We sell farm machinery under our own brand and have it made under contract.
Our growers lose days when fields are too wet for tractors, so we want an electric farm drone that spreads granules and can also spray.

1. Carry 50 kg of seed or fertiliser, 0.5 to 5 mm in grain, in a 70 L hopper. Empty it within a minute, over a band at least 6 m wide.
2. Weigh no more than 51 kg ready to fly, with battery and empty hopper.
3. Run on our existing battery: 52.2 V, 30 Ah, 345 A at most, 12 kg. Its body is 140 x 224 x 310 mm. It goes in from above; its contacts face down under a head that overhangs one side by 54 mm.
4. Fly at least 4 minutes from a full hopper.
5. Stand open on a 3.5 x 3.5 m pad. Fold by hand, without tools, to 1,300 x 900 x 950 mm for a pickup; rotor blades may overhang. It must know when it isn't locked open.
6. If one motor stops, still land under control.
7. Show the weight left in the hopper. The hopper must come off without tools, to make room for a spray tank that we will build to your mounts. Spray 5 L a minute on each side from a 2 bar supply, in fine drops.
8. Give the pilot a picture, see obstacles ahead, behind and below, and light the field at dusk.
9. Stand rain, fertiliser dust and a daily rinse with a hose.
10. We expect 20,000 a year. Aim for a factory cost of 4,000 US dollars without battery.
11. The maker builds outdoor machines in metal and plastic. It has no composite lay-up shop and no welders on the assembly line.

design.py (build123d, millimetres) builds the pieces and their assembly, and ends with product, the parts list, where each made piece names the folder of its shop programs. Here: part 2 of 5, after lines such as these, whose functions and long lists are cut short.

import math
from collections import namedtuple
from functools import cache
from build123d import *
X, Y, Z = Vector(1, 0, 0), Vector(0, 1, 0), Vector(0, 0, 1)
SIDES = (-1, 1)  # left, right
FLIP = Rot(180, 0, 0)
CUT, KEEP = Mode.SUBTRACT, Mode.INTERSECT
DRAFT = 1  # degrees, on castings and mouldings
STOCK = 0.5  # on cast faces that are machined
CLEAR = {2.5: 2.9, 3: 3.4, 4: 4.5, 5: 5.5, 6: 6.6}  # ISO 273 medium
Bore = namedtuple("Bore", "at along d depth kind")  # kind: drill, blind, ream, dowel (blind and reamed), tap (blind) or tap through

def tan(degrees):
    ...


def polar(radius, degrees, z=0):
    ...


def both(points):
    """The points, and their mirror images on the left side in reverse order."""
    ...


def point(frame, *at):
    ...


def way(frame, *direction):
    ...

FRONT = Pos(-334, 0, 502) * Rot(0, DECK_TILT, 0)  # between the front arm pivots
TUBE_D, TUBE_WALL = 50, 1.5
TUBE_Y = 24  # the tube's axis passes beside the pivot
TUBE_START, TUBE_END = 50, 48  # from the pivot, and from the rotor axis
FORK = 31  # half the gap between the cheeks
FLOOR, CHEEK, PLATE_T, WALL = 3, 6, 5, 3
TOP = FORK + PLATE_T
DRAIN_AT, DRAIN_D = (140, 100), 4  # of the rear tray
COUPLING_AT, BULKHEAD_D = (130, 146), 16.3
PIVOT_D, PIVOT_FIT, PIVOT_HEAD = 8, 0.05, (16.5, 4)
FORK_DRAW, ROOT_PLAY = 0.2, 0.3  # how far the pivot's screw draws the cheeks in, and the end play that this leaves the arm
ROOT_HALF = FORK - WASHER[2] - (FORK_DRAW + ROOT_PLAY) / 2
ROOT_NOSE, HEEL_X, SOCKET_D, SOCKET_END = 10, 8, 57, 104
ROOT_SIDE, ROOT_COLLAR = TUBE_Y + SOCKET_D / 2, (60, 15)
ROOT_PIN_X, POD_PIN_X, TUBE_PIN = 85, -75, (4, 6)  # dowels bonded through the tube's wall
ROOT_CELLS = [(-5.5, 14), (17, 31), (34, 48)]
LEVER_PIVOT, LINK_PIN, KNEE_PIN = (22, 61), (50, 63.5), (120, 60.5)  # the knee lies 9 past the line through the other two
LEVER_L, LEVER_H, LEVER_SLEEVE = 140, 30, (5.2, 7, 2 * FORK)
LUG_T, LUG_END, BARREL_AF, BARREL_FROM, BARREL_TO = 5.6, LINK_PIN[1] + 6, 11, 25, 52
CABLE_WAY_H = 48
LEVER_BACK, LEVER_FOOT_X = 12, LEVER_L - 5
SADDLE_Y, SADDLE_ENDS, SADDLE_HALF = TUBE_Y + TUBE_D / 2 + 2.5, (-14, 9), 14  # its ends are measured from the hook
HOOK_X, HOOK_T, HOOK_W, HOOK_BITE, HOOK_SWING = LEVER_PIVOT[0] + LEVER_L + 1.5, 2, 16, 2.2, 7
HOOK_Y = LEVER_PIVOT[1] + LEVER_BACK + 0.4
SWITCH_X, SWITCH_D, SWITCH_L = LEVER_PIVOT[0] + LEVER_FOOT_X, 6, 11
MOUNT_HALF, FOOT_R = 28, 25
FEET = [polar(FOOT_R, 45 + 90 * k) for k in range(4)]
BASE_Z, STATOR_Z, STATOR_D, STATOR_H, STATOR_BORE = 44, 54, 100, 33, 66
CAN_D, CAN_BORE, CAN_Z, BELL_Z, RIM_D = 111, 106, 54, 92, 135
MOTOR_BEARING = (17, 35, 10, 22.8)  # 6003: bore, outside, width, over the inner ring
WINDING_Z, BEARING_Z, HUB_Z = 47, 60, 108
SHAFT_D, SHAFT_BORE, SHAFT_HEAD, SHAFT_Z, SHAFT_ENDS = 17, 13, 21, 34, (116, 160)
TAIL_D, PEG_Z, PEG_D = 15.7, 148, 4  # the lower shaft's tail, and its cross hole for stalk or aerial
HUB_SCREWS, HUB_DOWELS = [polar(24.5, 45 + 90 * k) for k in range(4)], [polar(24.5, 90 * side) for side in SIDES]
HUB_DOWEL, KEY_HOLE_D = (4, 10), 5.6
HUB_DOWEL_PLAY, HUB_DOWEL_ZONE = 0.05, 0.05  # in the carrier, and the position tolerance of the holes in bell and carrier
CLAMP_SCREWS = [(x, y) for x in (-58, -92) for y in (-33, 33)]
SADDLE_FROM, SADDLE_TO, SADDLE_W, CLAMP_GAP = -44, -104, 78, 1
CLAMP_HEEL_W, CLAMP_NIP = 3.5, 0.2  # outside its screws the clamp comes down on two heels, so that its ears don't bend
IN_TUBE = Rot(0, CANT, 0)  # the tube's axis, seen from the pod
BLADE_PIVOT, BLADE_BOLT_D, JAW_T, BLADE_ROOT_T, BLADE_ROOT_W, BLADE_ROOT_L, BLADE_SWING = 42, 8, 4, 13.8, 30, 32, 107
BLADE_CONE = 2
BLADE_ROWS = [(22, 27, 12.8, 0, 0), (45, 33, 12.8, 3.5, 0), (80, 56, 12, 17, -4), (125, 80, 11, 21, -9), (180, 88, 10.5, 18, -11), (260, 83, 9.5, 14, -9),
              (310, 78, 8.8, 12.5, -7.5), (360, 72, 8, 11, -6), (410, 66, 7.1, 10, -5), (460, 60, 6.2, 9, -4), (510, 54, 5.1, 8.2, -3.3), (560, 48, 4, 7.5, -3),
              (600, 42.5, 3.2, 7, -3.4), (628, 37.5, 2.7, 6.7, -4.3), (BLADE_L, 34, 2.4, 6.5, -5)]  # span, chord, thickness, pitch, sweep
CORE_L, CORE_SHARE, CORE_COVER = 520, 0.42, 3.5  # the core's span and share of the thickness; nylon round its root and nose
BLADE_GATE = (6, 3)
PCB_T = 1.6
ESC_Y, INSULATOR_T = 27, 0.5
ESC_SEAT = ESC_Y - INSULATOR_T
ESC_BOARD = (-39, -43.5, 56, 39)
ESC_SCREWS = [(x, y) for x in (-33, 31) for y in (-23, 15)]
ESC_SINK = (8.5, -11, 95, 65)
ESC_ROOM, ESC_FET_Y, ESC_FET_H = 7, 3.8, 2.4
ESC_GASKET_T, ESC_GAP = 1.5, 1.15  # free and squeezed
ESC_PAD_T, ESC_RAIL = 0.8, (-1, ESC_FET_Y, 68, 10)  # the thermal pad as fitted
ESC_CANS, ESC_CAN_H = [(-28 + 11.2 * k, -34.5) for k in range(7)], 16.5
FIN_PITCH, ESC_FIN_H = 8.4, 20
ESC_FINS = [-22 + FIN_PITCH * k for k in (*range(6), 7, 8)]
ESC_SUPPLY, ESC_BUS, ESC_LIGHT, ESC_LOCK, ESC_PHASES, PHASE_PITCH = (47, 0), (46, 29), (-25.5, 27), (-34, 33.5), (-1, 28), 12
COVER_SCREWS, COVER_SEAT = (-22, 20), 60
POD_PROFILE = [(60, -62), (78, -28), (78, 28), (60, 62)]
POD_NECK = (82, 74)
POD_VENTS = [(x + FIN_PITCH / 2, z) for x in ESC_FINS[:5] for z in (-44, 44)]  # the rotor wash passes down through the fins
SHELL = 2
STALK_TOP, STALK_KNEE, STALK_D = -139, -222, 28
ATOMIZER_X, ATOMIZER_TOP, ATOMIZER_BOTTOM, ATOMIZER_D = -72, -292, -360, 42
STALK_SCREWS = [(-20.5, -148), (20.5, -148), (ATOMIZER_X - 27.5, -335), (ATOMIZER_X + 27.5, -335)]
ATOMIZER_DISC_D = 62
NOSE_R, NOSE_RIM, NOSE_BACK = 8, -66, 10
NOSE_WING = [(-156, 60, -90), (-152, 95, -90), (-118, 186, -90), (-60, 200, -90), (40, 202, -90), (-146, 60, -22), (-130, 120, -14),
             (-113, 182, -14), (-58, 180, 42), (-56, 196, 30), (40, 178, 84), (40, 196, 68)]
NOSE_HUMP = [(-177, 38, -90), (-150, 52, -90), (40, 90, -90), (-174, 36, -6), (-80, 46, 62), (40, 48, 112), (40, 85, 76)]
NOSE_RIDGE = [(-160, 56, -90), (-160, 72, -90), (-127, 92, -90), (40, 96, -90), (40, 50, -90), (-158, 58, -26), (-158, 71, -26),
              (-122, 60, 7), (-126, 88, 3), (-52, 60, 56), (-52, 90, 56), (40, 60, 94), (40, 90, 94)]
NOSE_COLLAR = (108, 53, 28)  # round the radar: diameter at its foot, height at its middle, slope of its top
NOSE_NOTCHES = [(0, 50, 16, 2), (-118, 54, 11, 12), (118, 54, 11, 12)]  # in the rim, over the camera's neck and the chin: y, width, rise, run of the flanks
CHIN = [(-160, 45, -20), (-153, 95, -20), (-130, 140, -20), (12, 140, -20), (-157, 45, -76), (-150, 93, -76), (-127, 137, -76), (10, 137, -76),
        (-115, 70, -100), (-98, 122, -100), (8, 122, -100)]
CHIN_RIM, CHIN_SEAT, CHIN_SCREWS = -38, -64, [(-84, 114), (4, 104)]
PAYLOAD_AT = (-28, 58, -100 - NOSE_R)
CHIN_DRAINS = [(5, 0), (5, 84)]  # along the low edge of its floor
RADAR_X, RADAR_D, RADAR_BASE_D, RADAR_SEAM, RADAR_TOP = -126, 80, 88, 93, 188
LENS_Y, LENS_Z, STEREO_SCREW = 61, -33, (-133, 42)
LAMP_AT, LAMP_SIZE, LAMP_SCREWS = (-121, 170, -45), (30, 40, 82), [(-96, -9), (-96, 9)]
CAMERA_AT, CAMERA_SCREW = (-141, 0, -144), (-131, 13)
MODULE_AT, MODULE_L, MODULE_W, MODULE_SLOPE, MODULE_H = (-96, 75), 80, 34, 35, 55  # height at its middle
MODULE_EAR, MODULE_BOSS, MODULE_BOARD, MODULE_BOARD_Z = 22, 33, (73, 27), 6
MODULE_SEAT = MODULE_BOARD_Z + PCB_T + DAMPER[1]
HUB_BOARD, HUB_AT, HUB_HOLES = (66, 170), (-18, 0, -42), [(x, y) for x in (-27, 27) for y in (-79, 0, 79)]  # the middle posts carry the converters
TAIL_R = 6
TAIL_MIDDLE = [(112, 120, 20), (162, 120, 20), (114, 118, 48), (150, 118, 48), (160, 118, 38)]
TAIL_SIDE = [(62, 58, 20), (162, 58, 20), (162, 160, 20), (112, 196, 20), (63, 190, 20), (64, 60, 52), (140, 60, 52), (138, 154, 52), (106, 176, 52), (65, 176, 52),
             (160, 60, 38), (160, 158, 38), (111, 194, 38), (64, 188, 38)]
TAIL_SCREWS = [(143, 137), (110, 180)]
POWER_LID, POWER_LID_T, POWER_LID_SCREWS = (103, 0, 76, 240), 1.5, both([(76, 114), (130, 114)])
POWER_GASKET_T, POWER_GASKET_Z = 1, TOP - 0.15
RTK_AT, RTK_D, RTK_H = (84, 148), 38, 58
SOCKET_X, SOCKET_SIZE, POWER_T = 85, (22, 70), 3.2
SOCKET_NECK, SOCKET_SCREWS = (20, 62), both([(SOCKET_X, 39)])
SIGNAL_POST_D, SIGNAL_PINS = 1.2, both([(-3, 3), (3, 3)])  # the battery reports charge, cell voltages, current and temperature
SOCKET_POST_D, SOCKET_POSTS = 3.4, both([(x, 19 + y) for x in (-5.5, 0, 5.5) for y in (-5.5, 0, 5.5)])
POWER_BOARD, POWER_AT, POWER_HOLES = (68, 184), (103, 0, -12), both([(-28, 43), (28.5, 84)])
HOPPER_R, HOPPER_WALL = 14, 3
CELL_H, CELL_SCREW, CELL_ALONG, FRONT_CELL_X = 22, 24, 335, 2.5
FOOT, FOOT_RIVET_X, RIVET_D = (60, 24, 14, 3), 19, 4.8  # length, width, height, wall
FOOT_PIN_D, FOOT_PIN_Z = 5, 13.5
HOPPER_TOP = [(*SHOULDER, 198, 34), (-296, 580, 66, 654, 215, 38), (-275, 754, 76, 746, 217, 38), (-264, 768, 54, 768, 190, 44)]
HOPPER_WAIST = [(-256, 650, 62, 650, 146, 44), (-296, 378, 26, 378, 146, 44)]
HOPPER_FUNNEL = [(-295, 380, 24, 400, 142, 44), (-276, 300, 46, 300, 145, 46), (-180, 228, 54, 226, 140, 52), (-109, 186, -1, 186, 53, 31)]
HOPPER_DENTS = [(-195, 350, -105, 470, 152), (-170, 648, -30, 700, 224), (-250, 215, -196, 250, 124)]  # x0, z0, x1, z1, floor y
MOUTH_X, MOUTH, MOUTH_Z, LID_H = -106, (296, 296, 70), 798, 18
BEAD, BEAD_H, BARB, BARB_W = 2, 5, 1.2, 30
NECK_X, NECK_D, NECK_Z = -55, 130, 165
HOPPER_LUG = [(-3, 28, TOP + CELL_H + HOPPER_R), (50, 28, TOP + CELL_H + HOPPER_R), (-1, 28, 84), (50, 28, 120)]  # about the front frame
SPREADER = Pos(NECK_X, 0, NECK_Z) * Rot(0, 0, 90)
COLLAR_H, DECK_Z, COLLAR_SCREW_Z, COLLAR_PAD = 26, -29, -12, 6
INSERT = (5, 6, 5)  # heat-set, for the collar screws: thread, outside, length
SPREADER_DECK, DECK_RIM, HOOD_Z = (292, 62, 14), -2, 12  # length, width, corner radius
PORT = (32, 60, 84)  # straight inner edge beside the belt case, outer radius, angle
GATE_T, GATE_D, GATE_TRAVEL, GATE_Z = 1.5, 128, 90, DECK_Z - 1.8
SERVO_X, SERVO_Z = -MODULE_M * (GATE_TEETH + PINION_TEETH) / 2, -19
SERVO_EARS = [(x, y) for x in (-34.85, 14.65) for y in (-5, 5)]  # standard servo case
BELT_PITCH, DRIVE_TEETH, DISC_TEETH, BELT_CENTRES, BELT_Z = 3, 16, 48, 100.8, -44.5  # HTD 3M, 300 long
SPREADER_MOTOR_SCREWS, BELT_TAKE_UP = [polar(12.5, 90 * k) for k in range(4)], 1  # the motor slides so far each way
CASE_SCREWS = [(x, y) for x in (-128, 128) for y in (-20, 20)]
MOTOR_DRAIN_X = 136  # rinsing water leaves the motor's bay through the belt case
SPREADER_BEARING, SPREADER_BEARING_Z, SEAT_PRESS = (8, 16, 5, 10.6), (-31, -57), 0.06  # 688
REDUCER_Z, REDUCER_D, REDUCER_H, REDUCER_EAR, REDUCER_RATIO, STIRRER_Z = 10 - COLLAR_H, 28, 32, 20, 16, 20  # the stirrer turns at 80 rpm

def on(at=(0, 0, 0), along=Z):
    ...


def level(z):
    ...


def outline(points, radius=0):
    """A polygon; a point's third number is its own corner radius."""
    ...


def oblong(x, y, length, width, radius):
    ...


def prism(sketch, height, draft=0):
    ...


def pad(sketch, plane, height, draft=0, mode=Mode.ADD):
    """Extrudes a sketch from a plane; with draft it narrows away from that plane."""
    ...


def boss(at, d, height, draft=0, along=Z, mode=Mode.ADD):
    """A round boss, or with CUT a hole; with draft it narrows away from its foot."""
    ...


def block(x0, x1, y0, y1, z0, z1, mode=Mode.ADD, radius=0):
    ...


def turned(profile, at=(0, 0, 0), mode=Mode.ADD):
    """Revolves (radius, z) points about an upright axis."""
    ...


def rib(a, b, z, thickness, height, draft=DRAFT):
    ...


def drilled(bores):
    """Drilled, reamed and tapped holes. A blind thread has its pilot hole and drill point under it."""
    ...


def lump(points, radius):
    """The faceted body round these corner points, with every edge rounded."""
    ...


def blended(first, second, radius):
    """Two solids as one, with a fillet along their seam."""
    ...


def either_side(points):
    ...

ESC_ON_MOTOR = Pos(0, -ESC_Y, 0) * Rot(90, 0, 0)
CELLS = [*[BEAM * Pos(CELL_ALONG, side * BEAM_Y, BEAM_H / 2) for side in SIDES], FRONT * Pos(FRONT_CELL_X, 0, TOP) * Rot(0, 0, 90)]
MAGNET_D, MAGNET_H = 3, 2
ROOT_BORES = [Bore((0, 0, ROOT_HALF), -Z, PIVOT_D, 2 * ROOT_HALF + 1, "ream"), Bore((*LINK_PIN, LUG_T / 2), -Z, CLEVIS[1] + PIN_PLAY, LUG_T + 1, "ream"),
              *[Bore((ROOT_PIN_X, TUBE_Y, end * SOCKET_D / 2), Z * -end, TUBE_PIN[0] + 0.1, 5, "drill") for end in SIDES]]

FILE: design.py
def root_cores():
    """What the three slides of the die form: the cable way, the tube's socket, the cells between the ribs."""
    with BuildPart() as cable_way:
        pad(oblong(30.5, 0, 37, CABLE_WAY_H, 6), Plane.YZ.offset(-30), 30 + TUBE_START - WALL, DRAFT / 2)
        pad(oblong(50, 0, 18, CABLE_WAY_H + 0.4, 1), Plane.YZ.offset(-30), 31 + HEEL_X)
    with BuildPart() as socket:
        boss((SOCKET_END + 30, TUBE_Y, 0), TUBE_D, TUBE_START + STOCK - SOCKET_END - 30, DRAFT / 2, X)
        boss((SOCKET_END, TUBE_Y, 0), SOCKET_D + 10, 30, along=X)
        boss((TUBE_START + 1, 29, 0), 33, -WALL - 1, 3, X)
    with BuildPart() as cells:
        for x0, x1 in ROOT_CELLS:
            for z in (-16, 0, 16):
                pad(oblong((x0 + x1) / 2, z, x1 - x0, 13.5, 2.5), Plane.XZ.offset(ROOT_NOSE + 2), -2 * ROOT_NOSE - 0.5, 1.5)
        block(-8, 50, -40, -ROOT_NOSE - 2, -26, 26)
    return cable_way.part, socket.part, cells.part


@cache
def root_casting():
    plan = outline([(-ROOT_NOSE, -ROOT_NOSE, 9.9), (TUBE_START + 3, -ROOT_NOSE, 3), (TUBE_START + 3, ROOT_SIDE + 0.5, 2), (HEEL_X, ROOT_SIDE + 0.5, 1), (HEEL_X, 11, 2), (-ROOT_NOSE, 11, 9.9)])
    lug = outline([(LINK_PIN[0] - 8, ROOT_SIDE - 2), (LINK_PIN[0] + 8, ROOT_SIDE - 2), (LINK_PIN[0] + 6, LUG_END, 3), (LINK_PIN[0] - 6, LUG_END, 3)])
    with BuildPart() as root:
        for end in SIDES:
            pad(plan, Plane.XY, end * ROOT_HALF, DRAFT)
            pad(lug, Plane.XY, end * LUG_T / 2)
        boss((TUBE_START, TUBE_Y, 0), SOCKET_D, SOCKET_END - TUBE_START, along=X)
        boss((SOCKET_END, TUBE_Y, 0), ROOT_COLLAR[0], -ROOT_COLLAR[1], along=X)
        add(root_cores(), mode=CUT)
    return root.part


def make_arm_root():
    with BuildPart() as root:
        add(root_casting())
        boss((TUBE_START, TUBE_Y, 0), TUBE_D + 0.1, 60, along=X, mode=CUT)  # bond line 0.05
        boss((SOCKET_END, TUBE_Y, 0), TUBE_D + 1.7, -0.8, 45, X, CUT)
        drilled(ROOT_BORES)
    return root.part


PIVOT_L = TOP + FORK + CHEEK - FORK_DRAW  # its screw seats on its end, and the sprung cheeks keep it tight
PIVOT_BORES = [Bore((0, 0, -PIVOT_L), Z, 5, 13, "tap")]
PIVOT_PROFILE = [(0, -PIVOT_L), (3.5, -PIVOT_L), ((PIVOT_D - PIVOT_FIT) / 2, 0.8 - PIVOT_L), ((PIVOT_D - PIVOT_FIT) / 2, 0), (PIVOT_HEAD[0] / 2, 0),
                 (PIVOT_HEAD[0] / 2, 2), (PIVOT_HEAD[0] / 2 - 3, PIVOT_HEAD[1]), (0, PIVOT_HEAD[1])]


def make_arm_pivot():
    with BuildPart() as pivot:
        turned(PIVOT_PROFILE)
        hex_socket(5, PIVOT_HEAD[1], 3)
        drilled(PIVOT_BORES)
    return pivot.part


KNEE = (KNEE_PIN[0] - LEVER_PIVOT[0], KNEE_PIN[1] - LEVER_PIVOT[1])
LEVER_BORES = [Bore((0, 0, FORK), -Z, LEVER_SLEEVE[1] + 0.1, 2 * FORK + 1, "drill"), Bore((*KNEE, LEVER_H / 2 + 0.5), -Z, 5, LEVER_H + 2, "ream"),
               Bore((LEVER_FOOT_X, SADDLE_Y - LEVER_PIVOT[1], 0), Y, MAGNET_D + 0.1, MAGNET_H + 0.6, "blind")]


def lever_channel():
    tall, low = FORK - 5.2, LEVER_H / 2 - 3
    return Plane.XZ.offset(7) * prism(outline(both([(-20, tall), (12, tall, 10), (48, low, 20), (LEVER_L - 30, low, 2), (LEVER_L - 25, low - 4, 2), (LEVER_L - 8, low - 5, 3)])), -4.5 - LEVER_BACK, 2)


@cache
def lever_casting():
    """A channel that opens toward the arm, about its pivot."""
    tall, low = FORK - 0.2, LEVER_H / 2
    face = outline(both([(-12, tall), (14, tall, 10), (50, low, 20), (LEVER_L - 28, low, 3), (LEVER_L - 23, low - 4, 3), (LEVER_L, low - 5, 3)]))
    with BuildPart() as lever:
        pad(face, Plane.XZ, -LEVER_BACK, 1.5)
        pad(face, Plane.XZ, 7, 1.5)
        add(lever_channel(), mode=CUT)
        for end in SIDES:  # cheeks of the knee
            pad(oblong(KNEE[0], end * 4.9, 16, 3.4, 1), Plane.XZ.offset(2 - LEVER_BACK), LEVER_BACK + 5, DRAFT)
        pad(outline([(-7.5, -8, 7.4), (LEVER_L + 5, -8), (LEVER_L + 5, LEVER_BACK + 1), (-7.5, LEVER_BACK + 1, LEVER_BACK + 0.9)]), level(-40), 80, mode=KEEP)
        pad(oblong(LEVER_FOOT_X, 0, 5.5, 14, 1.5), Plane.XZ.offset(6), LEVER_PIVOT[1] - SADDLE_Y - 6, 2)  # the foot that stops on the catch's saddle
    return lever.part


def make_lock_lever():
    with BuildPart() as lever:
        add(lever_casting())
        drilled(LEVER_BORES)
    return lever.part


CATCH_BORES = [Bore((SWITCH_X, SADDLE_Y, 0), -Y, SWITCH_D + 0.1, 5, "drill")]


def catch_moulding():
    """About the arm's pivot. The thumb pushes the hook outward along the arm; its ramp lets the lever shut."""
    with BuildSketch() as saddle:
        with Locations((TUBE_Y, 0)):
            Circle(TUBE_D / 2 + WALL)
            Circle(TUBE_D / 2, mode=CUT)
        add(outline(both([(TUBE_Y, SADDLE_HALF), (SADDLE_Y, SADDLE_HALF)])), mode=KEEP)
    face = HOOK_X - HOOK_T / 2
    with BuildPart() as catch:
        for length in SADDLE_ENDS:
            pad(saddle.sketch, Plane.YZ.offset(HOOK_X), length, DRAFT / 2)
        pad(outline([(face - 1, SADDLE_Y - 2), (face, SADDLE_Y + 1, 2), (face, HOOK_Y), (face - HOOK_BITE, HOOK_Y), (face - HOOK_BITE, HOOK_Y + 1), (face, HOOK_Y + 6), (face, HOOK_Y + 10),
                     (face + HOOK_T, HOOK_Y + 10), (face + HOOK_T, SADDLE_Y + 1, 2), (face + HOOK_T + 1, SADDLE_Y - 2)]), level(-HOOK_W / 2), HOOK_W)
    return catch.part


def make_lock_catch():
    with BuildPart() as catch:
        add(catch_moulding())
        drilled(CATCH_BORES)
    return catch.part


BARREL_BORES = [Bore((BARREL_FROM, 0, 0), X, 6, 12.5, "tap through"), Bore((BARREL_TO, 0, 0), -X, 5, 17, "tap through")]


def make_link_barrel():
    with BuildPart() as barrel:
        with BuildSketch(Plane.YZ.offset(BARREL_FROM)):
            RegularPolygon(BARREL_AF / 2, 6, major_radius=False)
        extrude(amount=BARREL_TO - BARREL_FROM)
        drilled(BARREL_BORES)
    return barrel.part


# ======== Pod ========

MOUNT_BORES = [*[Bore(foot + Z * end * MOUNT_HALF, Z * -end, 5, 13, "tap") for foot in FEET for end in SIDES],
               *[Bore(point(turn * ESC_ON_MOTOR, *at, -INSULATOR_T), way(turn * ESC_ON_MOTOR, -Z), 3, 9, "tap through") for turn in (Pos(), FLIP) for at in ESC_SCREWS],
               *[Bore(point(IN_TUBE, *at, -CLAMP_GAP / 2), way(IN_TUBE, -Z), 5, 13, "tap through") for at in CLAMP_SCREWS]]


def mount_notches():
    """Where the cables come in, and where they go on to the boards."""
    return [Plane.YZ.offset(x) * prism(outline([(-half - 1, 40), (-half, -half - 1, r), (half, -half - 1, r), (half + 1, 40)]), 14) for x, half, r in ((-50, 13, 8), (28, 17, 5))]


def mount_trough():
    end_wall = Plane((SADDLE_FROM - 0.5, 0, 0), z_dir=X.rotate(Axis.Y, DRAFT))
    return Solid.make_cylinder(TUBE_D / 2, 120, on(along=way(IN_TUBE, -X))).split(end_wall, Keep.BOTTOM)


@cache
def mount_casting():
    """An open box between the two motors, with a saddle for the arm tube."""
    middle, length = (SADDLE_FROM + SADDLE_TO) / 2 + 1, SADDLE_FROM - SADDLE_TO + 2
    along = way(IN_TUBE, -X)
    with BuildPart() as saddle:
        boss(along * 30, SOCKET_D, 90, along=along)
        pad(oblong(middle, 0, length - 0.4, SADDLE_W, 6), Plane.XY, -40, 1.5, KEEP)
        for height in (10, -4):
            pad(oblong(middle, 0, length, SADDLE_W, 6), Plane.XY, height, 1.5)
        split(bisect_by=Plane(IN_TUBE).offset(-CLAMP_GAP / 2), keep=Keep.BOTTOM)
        add(mount_trough(), mode=CUT)
    with BuildPart() as mount:
        pad(oblong(-4.5, 0, 79, 45.6, 3), Plane.XY, MOUNT_HALF, DRAFT)
        pad(oblong(SADDLE_FROM + 2, 0, 5, 60, 1.5), Plane.XY, MOUNT_HALF, DRAFT)
        for x in sorted({x for x, _ in ESC_SCREWS}):
            pad(oblong(x, 0, 7.5, 2 * ESC_SEAT + 4 * STOCK, 1.5), Plane.XY, MOUNT_HALF, DRAFT)
        pad(oblong(-4, 0, 72, 40, 3), level(MOUNT_HALF), -MOUNT_HALF, DRAFT, CUT)
        for foot in FEET:
            boss(foot, 9.6, MOUNT_HALF, DRAFT / 2)
        mirror(about=Plane.XY)
        add(saddle.part)
        add(mount_notches(), mode=CUT)
    return mount.part


def make_motor_mount():
    with BuildPart() as mount:
        add(mount_casting())
        for side in SIDES:
            block(-38, 40, side * ESC_SEAT, side * 32, -30, 30, CUT)
        drilled(MOUNT_BORES)
    return mount.part


CLAMP_EAR, POD_PIN_TOP = 7, TUBE_D / 2 - TUBE_WALL + TUBE_PIN[1]


def make_tube_clamp():
    middle, length = (SADDLE_TO - TUBE_END) / 2, -TUBE_END - SADDLE_TO
    with BuildPart() as clamp:
        boss((0, 0, 0), TUBE_D + 6, -120, along=X)
        block(-120, 0, -SADDLE_W, SADDLE_W, 0, CLAMP_GAP / 2 + WALL)
        pad(oblong(middle, 0, length, SADDLE_W, 6), level(CLAMP_GAP / 2), 30, 1.5, KEEP)
        for side in SIDES:
            pad(oblong(middle, side * ((SADDLE_W - CLAMP_HEEL_W) / 2 - 0.3), length - 8, CLAMP_HEEL_W, 1), level(CLAMP_GAP / 2), CLAMP_NIP - CLAMP_GAP, 3)
        for at in CLAMP_SCREWS:
            boss((*at, CLAMP_GAP / 2), 11.5, CLAMP_EAR, 2)
            boss((*at, 10), CLEAR[5] + 0.6, -10 - CLAMP_GAP, 2, mode=CUT)
        boss((POD_PIN_X, 0, 20), 11, POD_PIN_TOP - 20, 5)
        boss((POD_PIN_X, 0, 20), TUBE_PIN[0] + 0.15, 12, mode=CUT)
        boss((0, 0, 0), TUBE_D, -120, along=X, mode=CUT)
    return clamp.part


BASE_BORE = SHAFT_D - 0.04  # the shaft is pressed in
BASE_SEAT = STATOR_BORE - 0.04  # the stator is bonded on


@cache
def base_casting():
    top, seat = STATOR_Z + STATOR_H, STATOR_BORE / 2
    with BuildPart() as base:
        turned([(7.5, SHAFT_Z), (11.5, SHAFT_Z), (12, BASE_Z), (37, BASE_Z), (36.8, BASE_Z + 3), (35, BASE_Z + 3), (34.8, STATOR_Z + STOCK), (seat + 0.9, STATOR_Z + STOCK),
                (seat + 0.4, top), (30.8, top), (30, BASE_Z + 3), (11.6, BASE_Z + 3), (11.2, BEARING_Z + STOCK), (8.1, BEARING_Z + STOCK)])
        for foot in FEET:
            boss(foot + Z * BASE_Z, 12, MOUNT_HALF - BASE_Z, 2)
            add(rib(tuple(foot * 0.45)[:2], tuple(foot * 0.8)[:2], BASE_Z, WALL, -9, 2))
            boss(foot + Z * (BASE_Z + 3), CLEAR[5] + 0.6, -20, DRAFT, mode=CUT)
        split(bisect_by=Plane.YZ.offset(36.5), keep=Keep.BOTTOM)  # the gate is trimmed off here
        for k in range(4):  # cooling air
            boss(polar(21, 90 * k, BASE_Z + 3), 13, -3, 3, mode=CUT)
    return base.part


def make_motor_base():
    with BuildPart() as base:
        add(base_casting())
        turned([(BASE_SEAT / 2, STATOR_Z), (40, STATOR_Z), (40, STATOR_Z + STATOR_H), (BASE_SEAT / 2 - 0.5, STATOR_Z + STATOR_H), (BASE_SEAT / 2, STATOR_Z + STATOR_H - 0.5)], mode=CUT)
        turned([(0, 30), (BASE_BORE / 2, 30), (BASE_BORE / 2, BEARING_Z), (14, BEARING_Z), (14, 65), (0, 65)], mode=CUT)
    return base.part


TAIL_BORES = [Bore((0, side * TAIL_D / 2, PEG_Z), Y * -side, PEG_D, 3, "drill") for side in SIDES]


def motor_shaft(end):
    """The fixed hollow shaft on which the bell turns; it is threaded above the bearings."""
    r, tail, thread_end = SHAFT_D / 2, TAIL_D / 2, SHAFT_ENDS[0]
    with BuildPart() as shaft:
        turned([(0, SHAFT_Z - 2), (SHAFT_HEAD / 2, SHAFT_Z - 2), (SHAFT_HEAD / 2, SHAFT_Z), (r, SHAFT_Z), (r, thread_end + tail - r), (tail, thread_end), (0, thread_end)])
        if end > thread_end:
            turned([(0, thread_end), (tail, thread_end), (tail, end - 0.5), (tail - 0.5, end), (0, end)])
            drilled(TAIL_BORES)
        boss((0, 0, 0), SHAFT_BORE, end, mode=CUT)
    return shaft.part


def make_upper_shaft():
    return motor_shaft(SHAFT_ENDS[0])


def make_lower_shaft():
    return motor_shaft(SHAFT_ENDS[1])


BELL_BORES = [*[Bore(at + Z * HUB_Z, -Z, 4, 11.5, "tap") for at in HUB_SCREWS], *[Bore(at + Z * HUB_Z, -Z, HUB_DOWEL[0], HUB_DOWEL[1] - JAW_T + 1, "dowel") for at in HUB_DOWELS]]
SPIGOT_H, SPIGOT_D = 4, CAN_BORE - 0.04
BELL_SEAT = MOTOR_BEARING[1] - 0.03  # ISO 286 fit P6, which still grips at 75 C; the blade carrier shuts the bearings in


@cache
def bell_casting():
    web, spigot = BELL_Z + WALL, CAN_BORE / 2
    with BuildPart() as bell:
        turned([(15.5, BEARING_Z - 2), (20.3, BEARING_Z - 2), (21, BELL_Z), (spigot - 2.8, BELL_Z), (spigot - 2.5, BELL_Z - SPIGOT_H), (spigot + 0.4, BELL_Z - SPIGOT_H), (spigot + 0.6, BELL_Z),
                (CAN_D / 2 + 0.5, BELL_Z), (CAN_D / 2 + 2, web), (RIM_D / 2, web), (RIM_D / 2 - 0.3, web + 3), (CAN_D / 2 - 1, web + 4), (CAN_D / 2 - 3, web), (21, web),
                (20.6, HUB_Z + STOCK), (17.1, HUB_Z + STOCK), (16.5, BEARING_Z + STOCK), (15.6, BEARING_Z + STOCK)])
        for at in HUB_SCREWS + HUB_DOWELS:
            add(rib(tuple(at * 0.93)[:2], tuple(at)[:2], web, 9.5, HUB_Z + STOCK - web, 2))
        for angle in (20, 200):  # a key reaches the motor screws through these, so that the motor comes off whole
            boss(polar(FOOT_R, angle, web), KEY_HOLE_D, -WALL, 3, mode=CUT)
        for k in range(8):  # the spokes are the vanes of a cooling fan
            add(rib(tuple(polar(20, 45 * k))[:2], tuple(polar(54, 45 * k))[:2], web, WALL, 3.5, 3))
            pad(Rot(0, 0, 45 * k + 22.5) * outline([(30, -7), (47, -13), (47, 13), (30, 7)], 3), level(web), -WALL, 3, CUT)
        for side in SIDES:  # room for the ends of the blade bolts
            boss((side * BLADE_PIVOT, 0, web + 4), 9, -3, 5, mode=CUT)
    return bell.part


def make_motor_bell():
    seat = BELL_SEAT / 2
    with BuildPart() as bell:
        add(bell_casting())
        turned([(0, BEARING_Z), (seat, BEARING_Z), (seat, HUB_Z - 0.5), (seat + 0.5, HUB_Z), (32, HUB_Z), (32, HUB_Z + 2), (0, HUB_Z + 2)], mode=CUT)
        turned([(SPIGOT_D / 2, BELL_Z), (SPIGOT_D / 2, BELL_Z - 6), (56, BELL_Z - 6), (56, BELL_Z)], mode=CUT)
        drilled(BELL_BORES)
    return bell.part


JAW_BORES = [*[Bore((side * BLADE_PIVOT, 0, JAW_T), -Z, BLADE_BOLT_D, JAW_T + 1, "ream") for side in SIDES],
             *[Bore(at + Z * JAW_T, -Z, HUB_DOWEL[0] + HUB_DOWEL_PLAY, JAW_T + 1, "ream") for at in HUB_DOWELS]]


def make_blade_plate(bores=JAW_BORES):
    """Carrier and clamp are the same plate. Two dowels centre the carrier on the bell."""
    waist, bore = 33, 31
    with BuildPart() as plate:
        with BuildSketch() as sketch:
            SlotCenterToCenter(2 * BLADE_PIVOT, 26)
            Circle(waist)
            fillet(sketch.vertices().filter_by(lambda v: abs(v.X) < waist and abs(abs(v.Y) - 13) < 0.01), 3)
            Circle(bore / 2, mode=CUT)
            with Locations(*HUB_SCREWS):
                Circle(CLEAR[4] / 2, mode=CUT)
        extrude(amount=JAW_T)
        if bores:
            drilled(bores)
    return plate.part


def camber_point(span, chord, pitch, sweep, share):
    """A point of the aerofoil's middle line: share 0 is the leading edge, 1 the trailing edge."""
    y, camber = (0.5 - share) * chord * math.cos(math.radians(pitch)), 0.03 * chord * min(pitch / 6, 1)
    return Vector(span, sweep + y, y * tan(pitch) + max(span - 45, 0) * tan(BLADE_CONE) + 4 * camber * share * (1 - share))

def blade_section(span, chord, thickness, pitch, sweep, front=0, back=1):
    """A cambered aerofoil with a narrow land at each edge, where the mould parts."""
    shares, fullness, land = (0, 0.04, 0.14, 0.32, 0.55, 0.8, 1), (0, 0.58, 0.93, 1, 0.7, 0.28, 0), 1.2
    upper, lower = [[camber_point(span, chord, pitch, sweep, front + (back - front) * s) + Z * (face * (land + (thickness - land) * f) / 2)
                     for s, f in zip(shares, fullness)] for face in (1, -1)]
    steps = [s ** 0.8 for s in shares]
    return Face(Wire([Edge.make_spline(upper, parameters=steps), Edge.make_line(upper[-1], lower[-1]), Edge.make_spline(lower, parameters=steps), Edge.make_line(lower[0], upper[0])]))


def blade_root(inset=0):
    half, end = BLADE_ROOT_W / 2 - inset, BLADE_ROOT_L - inset
    return outline([(-half, -half, 12 - inset), (end, -half, 3), (end, half, 3), (-half, half, 12 - inset)])


def handed(part, spin):
    """A piece of a clockwise blade (spin -1) is the mirror image of the anticlockwise one."""
    return part if spin > 0 else part.mirror(Plane.XZ)


@cache
def whole_blade():
    with BuildPart() as blade:
        loft([blade_section(*row) for row in BLADE_ROWS])
        for face in SIDES:
            pad(blade_root(), Plane.XY, face * BLADE_ROOT_T / 2, 2)
        boss((0, 0, -10), BLADE_BOLT_D + 0.2, 20, mode=CUT)
    return blade.part


@cache
def core_room():
    """The core with its bush and pips run out past the blade's faces: they centre it in the second mould."""
    rows = [(span, chord, CORE_SHARE * t, pitch, sweep, CORE_COVER / chord, 1 - 2.5 / t) for span, chord, t, pitch, sweep in BLADE_ROWS[:-2]]
    with BuildPart() as core:
        loft([blade_section(*row) for row in rows])
        split(bisect_by=Plane.YZ.offset(CORE_L), keep=Keep.BOTTOM)
        for face in SIDES:
            pad(blade_root(CORE_COVER), Plane.XY, face * CORE_SHARE * BLADE_ROOT_T / 2, 2)
            boss((0, 0, 0), BLADE_BOLT_D + 5, face * 10, 2)
            for span, chord, _, pitch, sweep, front, back in rows[4:11:2]:
                for share in (0.2, 0.55):
                    boss(camber_point(span, chord, pitch, sweep, front + (back - front) * share), 3, face * 10, 2)
    return core.part


def gate_stub():
    """What is left of the core's gate is buried in the second shot."""
    width, depth = BLADE_GATE
    return Solid.make_box(1, width, depth, Plane((CORE_COVER - BLADE_ROOT_W / 2 - 0.1, -width / 2, -depth / 2)))


def make_blade_core(spin):
    with BuildPart() as core:
        add(core_room())
        add(whole_blade(), mode=Mode.INTERSECT)
    return handed(core.part, spin)


def make_blade(spin):
    with BuildPart() as blade:
        add(whole_blade())
        add(core_room() + gate_stub(), mode=CUT)
    return handed(blade.part, spin)


SINK_TOP = COVER_SEAT - ESC_Y - PCB_T
SINK_BORES = [Bore((x, 0, SINK_TOP), -Z, 3, 8, "tap") for x in COVER_SCREWS]


@cache
def sink_casting():
    """The finned case of a speed controller, about the board's face; its rail bears on the transistors through a thermal pad."""
    x, y, length, width = ESC_SINK
    (first, can_y), (last, _) = ESC_CANS[0], ESC_CANS[-1]
    hump, roof = ((first + last) / 2, can_y - 0.3, last - first + 17, 16.4), ESC_ROOM + SHELL
    rooms = ((ESC_SINK, ESC_ROOM - ESC_GAP), (hump, ESC_CAN_H))
    with BuildPart() as sink:
        for plan, height in rooms:
            pad(oblong(*plan, 5), level(ESC_GAP), height + SHELL, 1.5)
        add([rib((at, can_y + 7), (at, y + width / 2 - 3), roof, 2.6, ESC_FIN_H, 1.5) for at in ESC_FINS])
        for (*middle, long, wide), height in rooms:
            pad(oblong(*middle, long - 3.6, wide - 3.6, 3.2), level(ESC_GAP), height, 2, CUT)
        pad(oblong(*ESC_RAIL, 1), level(ESC_ROOM), ESC_FET_H + ESC_PAD_T - ESC_ROOM, 3)
        for at in ESC_SCREWS:
            boss((*at, ESC_ROOM), 7.6, -ESC_ROOM, 3)
            boss((*at, roof), CLEAR[3] + 0.5, -roof, 2, mode=CUT)
        for at in COVER_SCREWS:
            boss((at, 0, roof), 7.6, SINK_TOP - roof, 1.5)
    return sink.part


def make_controller_sink():
    with BuildPart() as sink:
        add(sink_casting())
        drilled(SINK_BORES)
    return sink.part


def make_controller_gasket():
    x, y, length, width = ESC_SINK
    with BuildPart() as gasket:
        pad(oblong(*ESC_SINK, 5), Plane.XY, ESC_GASKET_T)
        pad(oblong(x, y, length - 2 * SHELL, width - 2 * SHELL, 3), Plane.XY, ESC_GASKET_T, mode=CUT)
    return gasket.part


def make_thermal_pad():
    with BuildPart() as sheet:
        pad(oblong(*ESC_RAIL, 1), level(ESC_FET_H), ESC_PAD_T)
    return sheet.part


def make_controller_insulator():
    """Bonded over the board's back, which it seals and parts from the motor mount."""
    x0, y0, x1, _ = ESC_BOARD
    case_edge, past_mount = ESC_SINK[1] + ESC_SINK[3] / 2 + 1, MOUNT_HALF + 0.5
    ears = [p for x in (ESC_SCREWS[-1][0], ESC_SCREWS[0][0]) for p in ((x + 4.5, case_edge), (x + 4.5, past_mount), (x - 6, past_mount), (x - 6, case_edge))]
    with BuildPart() as sheet:
        with BuildSketch():
            add(outline([(x0, y0), (x1, y0), (x1, case_edge), *ears[:-1]], 2))
            add(oblong(*ESC_SUPPLY, 10, 24, 4.5), mode=CUT)
            with Locations(*ESC_SCREWS):
                Circle(CLEAR[3] / 2, mode=CUT)
        extrude(amount=INSULATOR_T)
    return sheet.part


def screw_well(at, depth, along=Z, d=7):
    """The outside and the room of a sunk seat for an M3 screw, from the face that it is screwed to."""
    plane = on(at, along)
    outer = Solid.make_cone(d / 2 + SHELL, d / 2 + SHELL + depth * tan(1.5), depth, plane)
    room = Solid.make_cone(d / 2, d / 2 + depth * tan(1.5), depth, plane.offset(SHELL))
    return outer, room.fuse(Solid.make_cylinder(CLEAR[3] / 2, SHELL, plane))


def pod_body(inset=0):
    """The barrel's outside, or with an inset its room, less the screw wells."""
    profile = [(r - inset * (1.13 if abs(z) > 30 else 1), z, 0 if abs(z) > 30 else 12 - inset) for r, z in POD_PROFILE]
    with BuildPart() as body:
        turned([(0, profile[0][1]), *profile, (0, profile[-1][1])])
        split(bisect_by=Plane.XZ)
        add([screw_well((x, -COVER_SEAT, 0), 25, -Y)[0 if inset else 1] for x in COVER_SCREWS], mode=CUT)
    return body.part


def make_pod_cover():
    with BuildPart() as cover:
        add(pod_body())
        add(pod_body(SHELL), mode=CUT)
        pad(oblong(0, 0, *POD_NECK, 22), Plane.YZ.offset(-40), -50, mode=CUT)
        add([Plane.XZ.offset(40) * prism(oblong(*at, 4, 18, 1.5), 45) for at in POD_VENTS], mode=CUT)
        block(-90, 90, -0.15, 1, -70, 70, CUT)  # seam
    return cover.part


STALK_EARS = (4, 10)  # under the screw's head, round its thread
STALK_CRANK = Vector(ATOMIZER_X, 0, ATOMIZER_TOP - STALK_KNEE)


def stalk_room():
    r, grip, can, low, end = STALK_D / 2 - 2.5, TAIL_D / 2, ATOMIZER_D / 2, ATOMIZER_BOTTOM, -SHAFT_ENDS[1]
    with BuildPart() as room:
        turned([(0, STALK_TOP + 3), (grip, STALK_TOP + 3), (grip, STALK_TOP - 2.6), (15, STALK_TOP - 2.8), (15, end + 5.2), (grip, end + 5), (grip, end + 2), (15, end + 1.8),
                (15, -178), (r, -196), (r, STALK_KNEE), (0, STALK_KNEE)])
        turned([(0, ATOMIZER_TOP + 15.5), (11, ATOMIZER_TOP + 13.6), (can, ATOMIZER_TOP + 1.5), (can, low), (can - 2.5, low), (can - 2.5, low - 4), (0, low - 4)], (ATOMIZER_X, 0, 0))
        with Locations(Z * STALK_KNEE):
            Sphere(r + 0.5)
        boss(Z * STALK_KNEE, STALK_D - 6, STALK_CRANK.length, along=STALK_CRANK)
    return room.part


def stalk_half(side):
    """Half of the cranked stalk; it clamps the fixed shaft above and the atomizer's motor below."""
    r, can, low = STALK_D / 2, ATOMIZER_D / 2, ATOMIZER_BOTTOM
    with BuildPart() as stalk:
        turned([(0, STALK_TOP + 0.5), (17.5, STALK_TOP), (17.5, -178), (r, -196), (r, STALK_KNEE), (0, STALK_KNEE)])
        turned([(0, ATOMIZER_TOP + 18), (12, ATOMIZER_TOP + 16), (can + 3, ATOMIZER_TOP + 2, 6), (can + 3, low - 2), (0, low - 2.5)], (ATOMIZER_X, 0, 0))
        with Locations(Z * STALK_KNEE):
            Sphere(r + 0.6)
        boss(Z * STALK_KNEE, STALK_D - 1, STALK_CRANK.length, along=STALK_CRANK)
        add(stalk_room(), mode=CUT)
        split(bisect_by=Plane.XZ, keep=Keep.TOP if side < 0 else Keep.BOTTOM)
        boss((0, side * 16, -PEG_Z), PEG_D + 0.2, -side * (15.8 - SHAFT_BORE / 2), DRAFT, Y)  # a peg in the shaft's cross hole sets height and heading
        for x, z in STALK_SCREWS:
            boss((x, 0, z), 9, side * STALK_EARS[side > 0], DRAFT, Y)
            boss((x, side * 11, z), 3.4 if side < 0 else 2.4, -side * 11, DRAFT / 2, Y, CUT)
        block(-120, 40, -0.3, 0.3, -400, -100, CUT)  # the halves draw shut on shaft and motor
    return stalk.part


def make_stalk_cap():
    return stalk_half(-1)


def make_stalk_body():
    return stalk_half(1)


def make_atomizer_disc():
    """Vanes fling the liquid at a ring of teeth, which break the drops again."""
    r = ATOMIZER_DISC_D / 2
    with BuildPart() as disc:
        turned([(0, -12), (r, -12), (r, -10), (5, -10), (4.8, -3), (0, -3)])
        add([rib(tuple(polar(11, 30 * k))[:2], tuple(polar(r - 8, 30 * k))[:2], -10, 1.4, 3, 2) for k in range(12)])
        with Locations((0, 0, -10)), PolarLocations(r - 2.5, 30):
            Cone(1.1, 0.8, 5, align=(Align.CENTER, Align.CENTER, Align.MIN))
        pad(d_hole(6.05, 2.3), level(-10), 8, mode=CUT)
        boss((0, 0, -13), CLEAR[3], 4, mode=CUT)
    return disc.part


def d_hole(d, flat):
    with BuildSketch() as sketch:
        Circle(d / 2)
        split(bisect_by=Plane.YZ.offset(flat), keep=Keep.BOTTOM)
    return sketch.sketch


# ======== Nose and tail ========

def module_top(x):
    """Height of a module's sloping roof over its foot."""
    return MODULE_H + x * tan(MODULE_SLOPE)


NOSE_SEATS = [(MODULE_AT[0] + x, side * MODULE_AT[1], module_top(x) + 4.2 - FORK) for side in SIDES for x in (-MODULE_BOSS, MODULE_BOSS)]
NOSE_BORES = [Bore((-169, side * LENS_Y, LENS_Z), X, 15, 8, "drill") for side in SIDES]


@cache
def nose_body(inset=0):
    with BuildPart() as body:
        for points in (both(NOSE_WING), both(NOSE_HUMP), *either_side(NOSE_RIDGE)):
            add(lump(points, NOSE_R - inset))
        collar_d, collar_z, slope = NOSE_COLLAR
        collar = Solid.make_cone(collar_d / 2 - inset, collar_d / 2 - inset - 4, 110, on((RADAR_X, 0, -12)))
        add(collar.split(Plane(Pos(RADAR_X, 0, collar_z) * Rot(0, -slope, 0)).offset(-inset), Keep.BOTTOM))
        block(-250, NOSE_BACK, -250, 250, NOSE_RIM, 200, KEEP)
        add([screw_well(at, 16)[0 if inset else 1] for at in NOSE_SEATS], mode=CUT)
    return body.part


def nose_moulding():
    lamp_x, lamp_y, lamp_z = LAMP_AT
    depth, width, height = LAMP_SIZE
    with BuildPart() as cover:
        add(nose_body())
        add(nose_body(SHELL), mode=CUT)
        boss((RADAR_X, 0, -10), RADAR_BASE_D + 6, 120, DRAFT, mode=CUT)
        pad(oblong(20, 0, 84, 96, 10), level(40), 100, DRAFT, CUT)  # the hopper's lug comes down here
        for y, width, rise, run in NOSE_NOTCHES:
            pad(outline([(y - width / 2 - run, NOSE_RIM - 1), (y - width / 2, NOSE_RIM + rise, 3), (y + width / 2, NOSE_RIM + rise, 3), (y + width / 2 + run, NOSE_RIM - 1)]), Plane.YZ.offset(-110), -90, mode=CUT)
        for side in SIDES:
            pad(oblong(MODULE_AT[0], side * MODULE_AT[1], 53, 26, 4), level(0), 80, DRAFT / 2, CUT)
            pad(oblong(lamp_x - 9, side * lamp_y, depth + 22, width + 3, 2), level(NOSE_RIM - 1), lamp_z + height / 2 - NOSE_RIM + 2, DRAFT / 2, CUT)
            pad(outline([(-96, NOSE_RIM - 1), (-72, -40, 10), (-68, 44, 8), (20, 44), (20, NOSE_RIM - 1)]), Plane.XZ.offset(-side * 190), -side * 40, mode=CUT)  # the hinge fork
    return cover.part


def make_nose_cover():
    with BuildPart() as cover:
        add(nose_moulding())
        drilled(NOSE_BORES)
    return cover.part


@cache
def chin_body(inset=0):
    with BuildPart() as body:
        add(lump(both(CHIN), NOSE_R - inset))
        split(bisect_by=level(CHIN_RIM), keep=Keep.BOTTOM)
        add([screw_well((*at, CHIN_SEAT), 50, -Z, 8)[0 if inset else 1] for at in both(CHIN_SCREWS)], mode=CUT)
    return body.part


def make_chin_cover():
    with BuildPart() as cover:
        add(chin_body())
        add(chin_body(SHELL), mode=CUT)
        pad(outline([(-200, NOSE_RIM - 0.5), (-100, NOSE_RIM - 0.5), (-80, 0), (-200, 0)]), Plane.XZ.offset(-200), 400, mode=CUT)  # under the nose cover's rim
        pad(oblong(CAMERA_AT[0] - 18, 0, 82, 52, 4), level(CHIN_RIM), -80, DRAFT, CUT)
        boss(PAYLOAD_AT, BULKHEAD_D, SHELL, mode=CUT)
        for at in both(CHIN_DRAINS):
            boss((*at, PAYLOAD_AT[2]), DRAIN_D, SHELL, mode=CUT)
    return cover.part


@cache
def tail_body(inset=0):
    with BuildPart() as body:
        for points in (both(TAIL_MIDDLE), *either_side(TAIL_SIDE)):
            add(lump(points, TAIL_R - inset))
        split(bisect_by=level(TOP))
        for at in both([RTK_AT]):
            boss((*at, 50), RTK_D + 10 - 2 * inset, 20 - inset, 6)
        add([screw_well((*at, TOP), 30)[0 if inset else 1] for at in both(TAIL_SCREWS)], mode=CUT)
    return body.part


def make_tail_cover():
    with BuildPart() as cover:
        add(tail_body())
        add(tail_body(SHELL), mode=CUT)
        for at in both([RTK_AT]):
            boss((*at, 66), RTK_D - 1, 6, mode=CUT)
        pad(oblong(*POWER_LID[:2], POWER_LID[2] + 1, POWER_LID[3], 1), level(TOP), POWER_GASKET_T + POWER_LID_T + 0.2, mode=CUT)
    return cover.part


def power_sheet(thickness, round_neck):
    """Shuts the power bay, and braces the battery socket."""
    with BuildPart() as sheet:
        with BuildSketch():
            add(oblong(*POWER_LID, 6))
            add(oblong(SOCKET_X, 0, *[size + 2 * round_neck for size in SOCKET_NECK], 4), mode=CUT)
            with Locations(*POWER_LID_SCREWS, *SOCKET_SCREWS):
                Circle(CLEAR[3] / 2, mode=CUT)
        extrude(amount=thickness)
    return sheet.part


def make_power_lid():
    return power_sheet(POWER_LID_T, 0.3)


def make_power_gasket():
    return power_sheet(POWER_GASKET_T, 0)


MODULE_BORES = [*[Bore((x, 0, module_top(x) + 4.2), -Z, 3, 7, "tap") for x in (-MODULE_BOSS, MODULE_BOSS)],
                *[Bore((x, 0, MODULE_SEAT), Z, 3, 7, "tap") for x in (-MODULE_BOSS, MODULE_BOSS)]]


@cache
def module_casting():
    """The hood of the flight controller and of the radio; its fins show through the nose cover."""
    def roof(rise):
        return Plane((0, 0, MODULE_H + rise), z_dir=Z.rotate(Axis.Y, -MODULE_SLOPE))

    with BuildPart() as room:
        pad(oblong(0, 0, MODULE_L - 4, MODULE_W - 4, 3), Plane.XY, 90, DRAFT)
        split(bisect_by=roof(-2.5), keep=Keep.BOTTOM)
        for end in SIDES:
            pad(oblong(end * (MODULE_BOSS + 3), 0, 15, 8.5, 4), level(90), MODULE_SEAT - 90, DRAFT / 2, CUT)
    with BuildPart() as fins:
        add([rib((x, -10), (x, 10), module_top(x) - 1.2, 2.2, 14, 1.5) for x in range(-22, 23, 5)])
        split(bisect_by=roof(10), keep=Keep.BOTTOM)
    with BuildPart() as hood:
        pad(oblong(0, 0, MODULE_L, MODULE_W, 5), Plane.XY, 90, DRAFT)
        split(bisect_by=roof(0), keep=Keep.BOTTOM)
        pad(oblong(0, 0, 12, 2 * MODULE_EAR + 9, 4), Plane.XY, WALL)
        for x in (-MODULE_BOSS, MODULE_BOSS):
            boss((x, 0, module_top(x) - 4), 7.5, 8.2, 2)
        add(room.part, mode=CUT)
        add(fins.part)
        for side in SIDES:
            boss((0, side * MODULE_EAR, 0), CLEAR[3], WALL, mode=CUT)
    return hood.part


def make_module_hood():
    with BuildPart() as hood:
        add(module_casting())
        drilled(MODULE_BORES)
    return hood.part


# ======== Boards ========

def bare_board(x, y, length, width, holes, posts=(), thickness=PCB_T):
    with BuildPart() as board:
        with BuildSketch():
            add(oblong(x, y, length, width, 2))
            with Locations(*holes):
                Circle(1.6, mode=CUT)
            for *at, d in posts:
                with Locations(tuple(at)):
                    Circle(d / 2, mode=CUT)
        extrude(amount=thickness)
    return board.part


MODULE_HOLES = [(-MODULE_BOSS, 0), (MODULE_BOSS, 0)]


def make_speed_controller():
    x0, y0, x1, y1 = ESC_BOARD
    wire_holes = [*[(ESC_SUPPLY[0], ESC_SUPPLY[1] + y, 4.4) for y in (-7, 7)], *[(ESC_PHASES[0] + k * PHASE_PITCH, ESC_PHASES[1], 3.8) for k in (-1, 0, 1)]]
    return bare_board((x0 + x1) / 2, (y0 + y1) / 2, x1 - x0, y1 - y0, ESC_SCREWS, wire_holes)


def make_power_board():
    posts = [(SOCKET_X - POWER_AT[0] + x, y, d) for places, d in ((SOCKET_POSTS, SOCKET_POST_D), (SIGNAL_PINS, SIGNAL_POST_D)) for x, y in places]
    return bare_board(0, 0, *POWER_BOARD, POWER_HOLES, posts, POWER_T)


def make_hub_board():
    return bare_board(0, 0, *HUB_BOARD, HUB_HOLES)


def make_flight_board():
    return bare_board(0, 0, *MODULE_BOARD, MODULE_HOLES)


def make_radio_board():
    return bare_board(0, 0, *MODULE_BOARD, MODULE_HOLES)


# ======== Hopper ========

def hopper_corners(rows):
    """Corner points of chamfered rows; front and back are crowned, which is their draft."""
    points = []
    for x0, z0, x1, z1, half, corner in rows:
        rise = (z1 - z0) / (x1 - x0)
        points += [(x, y, z0 + (x - x0) * rise) for x, y in both([(x0, 0), (x0 + 3, half - corner), (x0 + corner, half), (x1 - corner, half), (x1 - 3, half - corner), (x1, 0)])]
    return points


NECK_END = NECK_Z - COLLAR_H + 0.5
COLLAR_SCREWS = [Rot(0, 0, 45 + 90 * k) * Pos(NECK_D / 2 + COLLAR_PAD, 0, COLLAR_SCREW_Z) * Rot(0, 90, 0) for k in range(4)]
FOOT_RIVETS = [cell * Pos(side * FOOT_RIVET_X, 0, CELL_H - FOOT[3]) for cell in CELLS for side in SIDES]
HOPPER_BORES = [*[Bore(point(SPREADER * at, 0, 0, -COLLAR_PAD), way(SPREADER * at, -Z), 5.2, 6, "drill") for at in COLLAR_SCREWS],
                *[Bore(point(at, 0, 0, FOOT[3]), way(at, Z), RIVET_D, 6, "drill") for at in FOOT_RIVETS]]


@cache
def hopper_body(inset=0, past=0):
    """The hopper's outside, or with an inset its room; mouth and neck run on by `past`."""
    bead_z = MOUTH_Z - BEAD_H + inset * tan(22.5)
    with BuildPart() as body:
        top, waist, funnel = [lump(hopper_corners(rows), HOPPER_R - inset) for rows in (HOPPER_TOP, HOPPER_WAIST, HOPPER_FUNNEL)]
        top = blended(top, waist, 4 + inset)
        top = blended(top, FRONT * lump(both(HOPPER_LUG), HOPPER_R - inset), 4 + inset)
        add(blended(top, Pos(MOUTH_X, 0, bead_z) * prism(mouth(BEAD - inset), -20, 45), 5.5 + inset))
        add(blended(funnel, Solid.make_cylinder(NECK_D / 2 - inset, 60 + past, on((NECK_X, 0, NECK_END - past))), 8 + inset))
        pad(mouth(BEAD - inset), on((MOUTH_X, 0, bead_z)), MOUTH_Z + past - bead_z)
        for x0, z0, x1, z1, y in HOPPER_DENTS:
            for points in either_side([(x + sx * grow, y + HOPPER_R + grow, z + sz * grow) for x, sx in ((x0, -1), (x1, 1)) for z, sz in ((z0, -1), (z1, 1)) for grow in (0, 32)]):
                add(lump(points, HOPPER_R + inset), mode=CUT)
    return body.part


def make_hopper():
    with BuildPart() as hopper:
        add(hopper_body())
        add(hopper_body(HOPPER_WALL, 1), mode=CUT)
        drilled(HOPPER_BORES)
    return hopper.part


FOOT_BORES = [*[Bore((side * FOOT_RIVET_X, 0, CELL_H), -Z, RIVET_D + 0.1, FOOT[3] + 1, "drill") for side in SIDES],
              *[Bore((0, side * FOOT[1] / 2, FOOT_PIN_Z), Y * -side, FOOT_PIN_D + 0.1, FOOT[3] + 1, "drill") for side in SIDES]]


def foot_section():
    _, width, height, wall = FOOT
    half = [(width / 2, CELL_H, 1), (width / 2, CELL_H - height), (width / 2 - wall + 1, CELL_H - height), (width / 2 - wall, CELL_H - height + 2), (width / 2 - wall, CELL_H - wall, 0.5)]
    return outline(half + [(-y, *rest) for y, *rest in reversed(half)])


def make_hopper_foot():
    with BuildPart() as foot:
        pad(foot_section(), Plane.YZ.offset(-FOOT[0] / 2), FOOT[0])
        drilled(FOOT_BORES)
    return foot.part


LID_WALL, GASKET_T, GASKET_SQUEEZE = 2.5, 3, 0.9


def mouth(grow):
    length, width, radius = MOUTH
    return oblong(0, 0, length + 2 * grow, width + 2 * grow, radius + grow)


def at_barbs(profile):
    """A section, given about the bead's lower edge, in the middle of each side of the lid."""
    points = [(MOUTH[0] / 2 + BEAD + x, GASKET_SQUEEZE - GASKET_T - BEAD_H + z) for x, z in profile]
    return [Rot(0, 0, 90 * k) * (Plane.XZ.offset(-BARB_W / 2) * prism(outline(points), BARB_W)) for k in range(4)]


BARB_WINDOW = [(-BARB, -BARB), (0.9, 0.9), (1.3, BEAD_H + 6), (-BARB - 0.3, BEAD_H + 6)]


def make_lid():
    """About the middle of its underside. Four barbs in the skirt snap under the bead of the hopper's mouth."""
    with BuildPart() as lid:
        pad(mouth(LID_WALL + 3), level(LID_WALL - LID_H), LID_H, 2)
        fillet(lid.faces().sort_by(Axis.Z)[-1].edges(), 1.5)
        pad(mouth(10), level(LID_WALL - LID_H), LID_WALL)
        pad(oblong(-MOUTH[0] / 2 - 10, 0, 36, 110, 12), level(LID_WALL - LID_H), LID_WALL)  # finger tab
        pad(mouth(-30), level(LID_WALL), 4, 45)  # stiffening crown
        pad(mouth(3), level(LID_WALL - LID_H), LID_H - LID_WALL, 2, CUT)
        pad(mouth(-5.8), Plane.XY, -GASKET_T)  # locates the gasket
        pad(mouth(-7.5), Plane.XY, -GASKET_T, mode=CUT)
        pad(mouth(-31), Plane.XY, 4, 45, CUT)
        add(at_barbs([(1.5, 1.5), (-BARB, -BARB), (1.5, -6.2)]))
        add(at_barbs(BARB_WINDOW), mode=CUT)
    return lid.part


def make_lid_gasket():
    with BuildPart() as gasket:
        pad(mouth(BEAD + 0.2), Plane.XY, GASKET_T)
        pad(mouth(-6), Plane.XY, GASKET_T, mode=CUT)
    return gasket.part


# ======== Spreader ========

def port(middle):
    inner, outer, angle = PORT
    with BuildSketch() as sketch:
        Circle(outer)
        Rectangle(2 * outer, 2 * inner, mode=CUT)
        Polygon((0, 0), *[tuple(polar(2 * outer, middle + side * angle / 2))[:2] for side in SIDES], align=None, mode=KEEP)
        fillet(sketch.vertices(), 3)
    return sketch.sketch


def spreader_deck(inset=0):
    length, width, radius = SPREADER_DECK
    return oblong(0, 0, length - 2 * inset, width - 2 * inset, radius - inset)


HOUSING_BORES = [Bore(at.position, way(at, -Z), INSERT[1], COLLAR_PAD + 2, "drill") for at in COLLAR_SCREWS]
SEAT_D = SPREADER_BEARING[1] - SEAT_PRESS  # bored after moulding; the pulley's hub keeps both bearings on their shoulders


def housing_moulding():
    floor, r = -COLLAR_H, NECK_D / 2
    seat, bearing_z = (SEAT_D - STOCK) / 2, SPREADER_BEARING_Z[0]
    with BuildPart() as housing:
        pad(spreader_deck(), level(DECK_Z), DECK_RIM - DECK_Z, DRAFT / 2)
        pad(spreader_deck(2.6), level(0), floor, DRAFT / 2, CUT)
        boss((0, 0, DECK_Z), NECK_D + 7.5, -DECK_Z, DRAFT / 2)
        for k in range(4):
            pad(Rot(0, 0, 45 + 90 * k) * oblong(r + COLLAR_PAD - 2.35, 0, 5, 11, 1.5), level(DECK_Z), -DECK_Z - 4, DRAFT / 2)
        boss((0, 0, 0), NECK_D + 1.5, floor, DRAFT / 2, mode=CUT)
        turned([(0, bearing_z), (11, bearing_z), (11, DECK_Z), (14.3, DECK_Z), (14, floor + 10), (0, floor + 10)])  # hub, and the gate's spigot
        turned([(0, bearing_z), (seat, bearing_z), (seat, bearing_z + 5), (6.5, bearing_z + 5), (6.5, floor + 3), (11, floor + 3), (11, floor + 10), (0, floor + 10)], mode=CUT)
        for end in SIDES:
            boss((end * REDUCER_EAR, 0, floor), 7.5, REDUCER_Z - floor, DRAFT)
            boss((end * REDUCER_EAR, 0, REDUCER_Z), 2.8, -11, DRAFT / 2, mode=CUT)
        for middle in (90, 270):
            pad(port(middle), level(DECK_Z), floor - DECK_Z, mode=CUT)
        for x, y in SERVO_EARS:
            boss((SERVO_X + x, y, floor), 7, SERVO_Z - floor, DRAFT)
            boss((SERVO_X + x, y, SERVO_Z), 2.8, DECK_Z - SERVO_Z, DRAFT / 2, mode=CUT)
        pad(oblong(SERVO_X - 10.1, 0, 41.4, 21, 1), level(DECK_Z), floor - DECK_Z, mode=CUT)
        boss((BELT_CENTRES, 0, DECK_Z), 12, 3, mode=CUT)
        boss((MOTOR_DRAIN_X, 0, DECK_Z), DRAIN_D, floor - DECK_Z, mode=CUT)
        add([rib(*[(BELT_CENTRES + at.X + end * BELT_TAKE_UP, at.Y) for end in SIDES], DECK_Z, CLEAR[3], 3, 0) for at in SPREADER_MOTOR_SCREWS], mode=CUT)
        for at in CASE_SCREWS:
            boss((*at, floor), 6.8, HOOD_Z - floor, DRAFT / 2)
            boss((*at, DECK_Z), 2.8, 12, DRAFT / 2, mode=CUT)
            boss((*at, HOOD_Z), 2.8, -13, DRAFT / 2, mode=CUT)
    return housing.part


def make_spreader_housing():
    with BuildPart() as housing:
        add(housing_moulding())
        boss((0, 0, SPREADER_BEARING_Z[0]), SEAT_D, SPREADER_BEARING[2], mode=CUT)
        drilled(HOUSING_BORES)
    return housing.part


def hood_body(inset=0):
    """Over motor and servo; toward the collar it slopes under the hopper."""
    with BuildPart() as body:
        pad(spreader_deck(0.2 + inset), level(DECK_RIM), HOOD_Z + SHELL - inset - DECK_RIM, DRAFT)
        fillet(body.faces().sort_by(Axis.Z)[-1].edges(), 4 - inset)
        split(bisect_by=Plane((NECK_D / 2, 0, 8), z_dir=Z.rotate(Axis.Y, -25)).offset(-inset), keep=Keep.BOTTOM)
        boss((0, 0, 20), NECK_D + 8.5 + 2 * inset, -30, DRAFT, mode=CUT)
    return body.part


def make_spreader_hood():
    with BuildPart() as hood:
        add(hood_body())
        add(hood_body(SHELL), mode=CUT)
        pad(oblong(BELT_CENTRES, 0, 8, 80, 1), level(DECK_RIM), 6.5, 3, CUT)  # for the lead
        for at in CASE_SCREWS[2:]:
            boss((*at, HOOD_Z), 3.9, SHELL, mode=CUT)
    return hood.part


CASE_FLOOR = SPREADER_BEARING_Z[1] + 3


def case_moulding():
    """Closes belt and pinion in, carries the lower bearing, and keeps the gate up."""
    seat, z = (SEAT_D - STOCK) / 2, SPREADER_BEARING_Z[1]
    with BuildPart() as case:
        pad(spreader_deck(), level(DECK_Z), CASE_FLOOR - 2.5 - DECK_Z, DRAFT)
        fillet(case.faces().sort_by(Axis.Z)[0].edges(), 3)
        pad(spreader_deck(2.5), level(DECK_Z), CASE_FLOOR - DECK_Z, DRAFT, CUT)
        turned([(0, z - 2), (seat + 2.8, z - 2), (seat + 3, CASE_FLOOR - 1), (seat + 2.8, z + 5), (0, z + 5)])
        turned([(0, z - 2), (6.5, z - 2), (6.5, z), (seat, z), (seat, z + 5), (0, z + 5)], mode=CUT)
        for at in CASE_SCREWS:
            boss((*at, CASE_FLOOR), 13, DECK_Z - CASE_FLOOR, DRAFT)
            boss((*at, CASE_FLOOR - 3), 8.6, DECK_Z - CASE_FLOOR, DRAFT, mode=CUT)
            boss((*at, DECK_Z), 3.9, -4, mode=CUT)
        boss((0, 0, DECK_Z), GATE_D + 3, -GATE_T - 0.5, mode=CUT)
        block(SERVO_X + 16, 0, -40, 40, DECK_Z, DECK_Z - GATE_T - 0.5, CUT)
        for end in SIDES:  # dust and rinsing water run out
            boss((end * 55, 0, CASE_FLOOR), 7, -3, mode=CUT)
    return case.part


def make_belt_case():
    with BuildPart() as case:
        add(case_moulding())
        boss((0, 0, SPREADER_BEARING_Z[1]), SEAT_D, SPREADER_BEARING[2], mode=CUT)
    return case.part
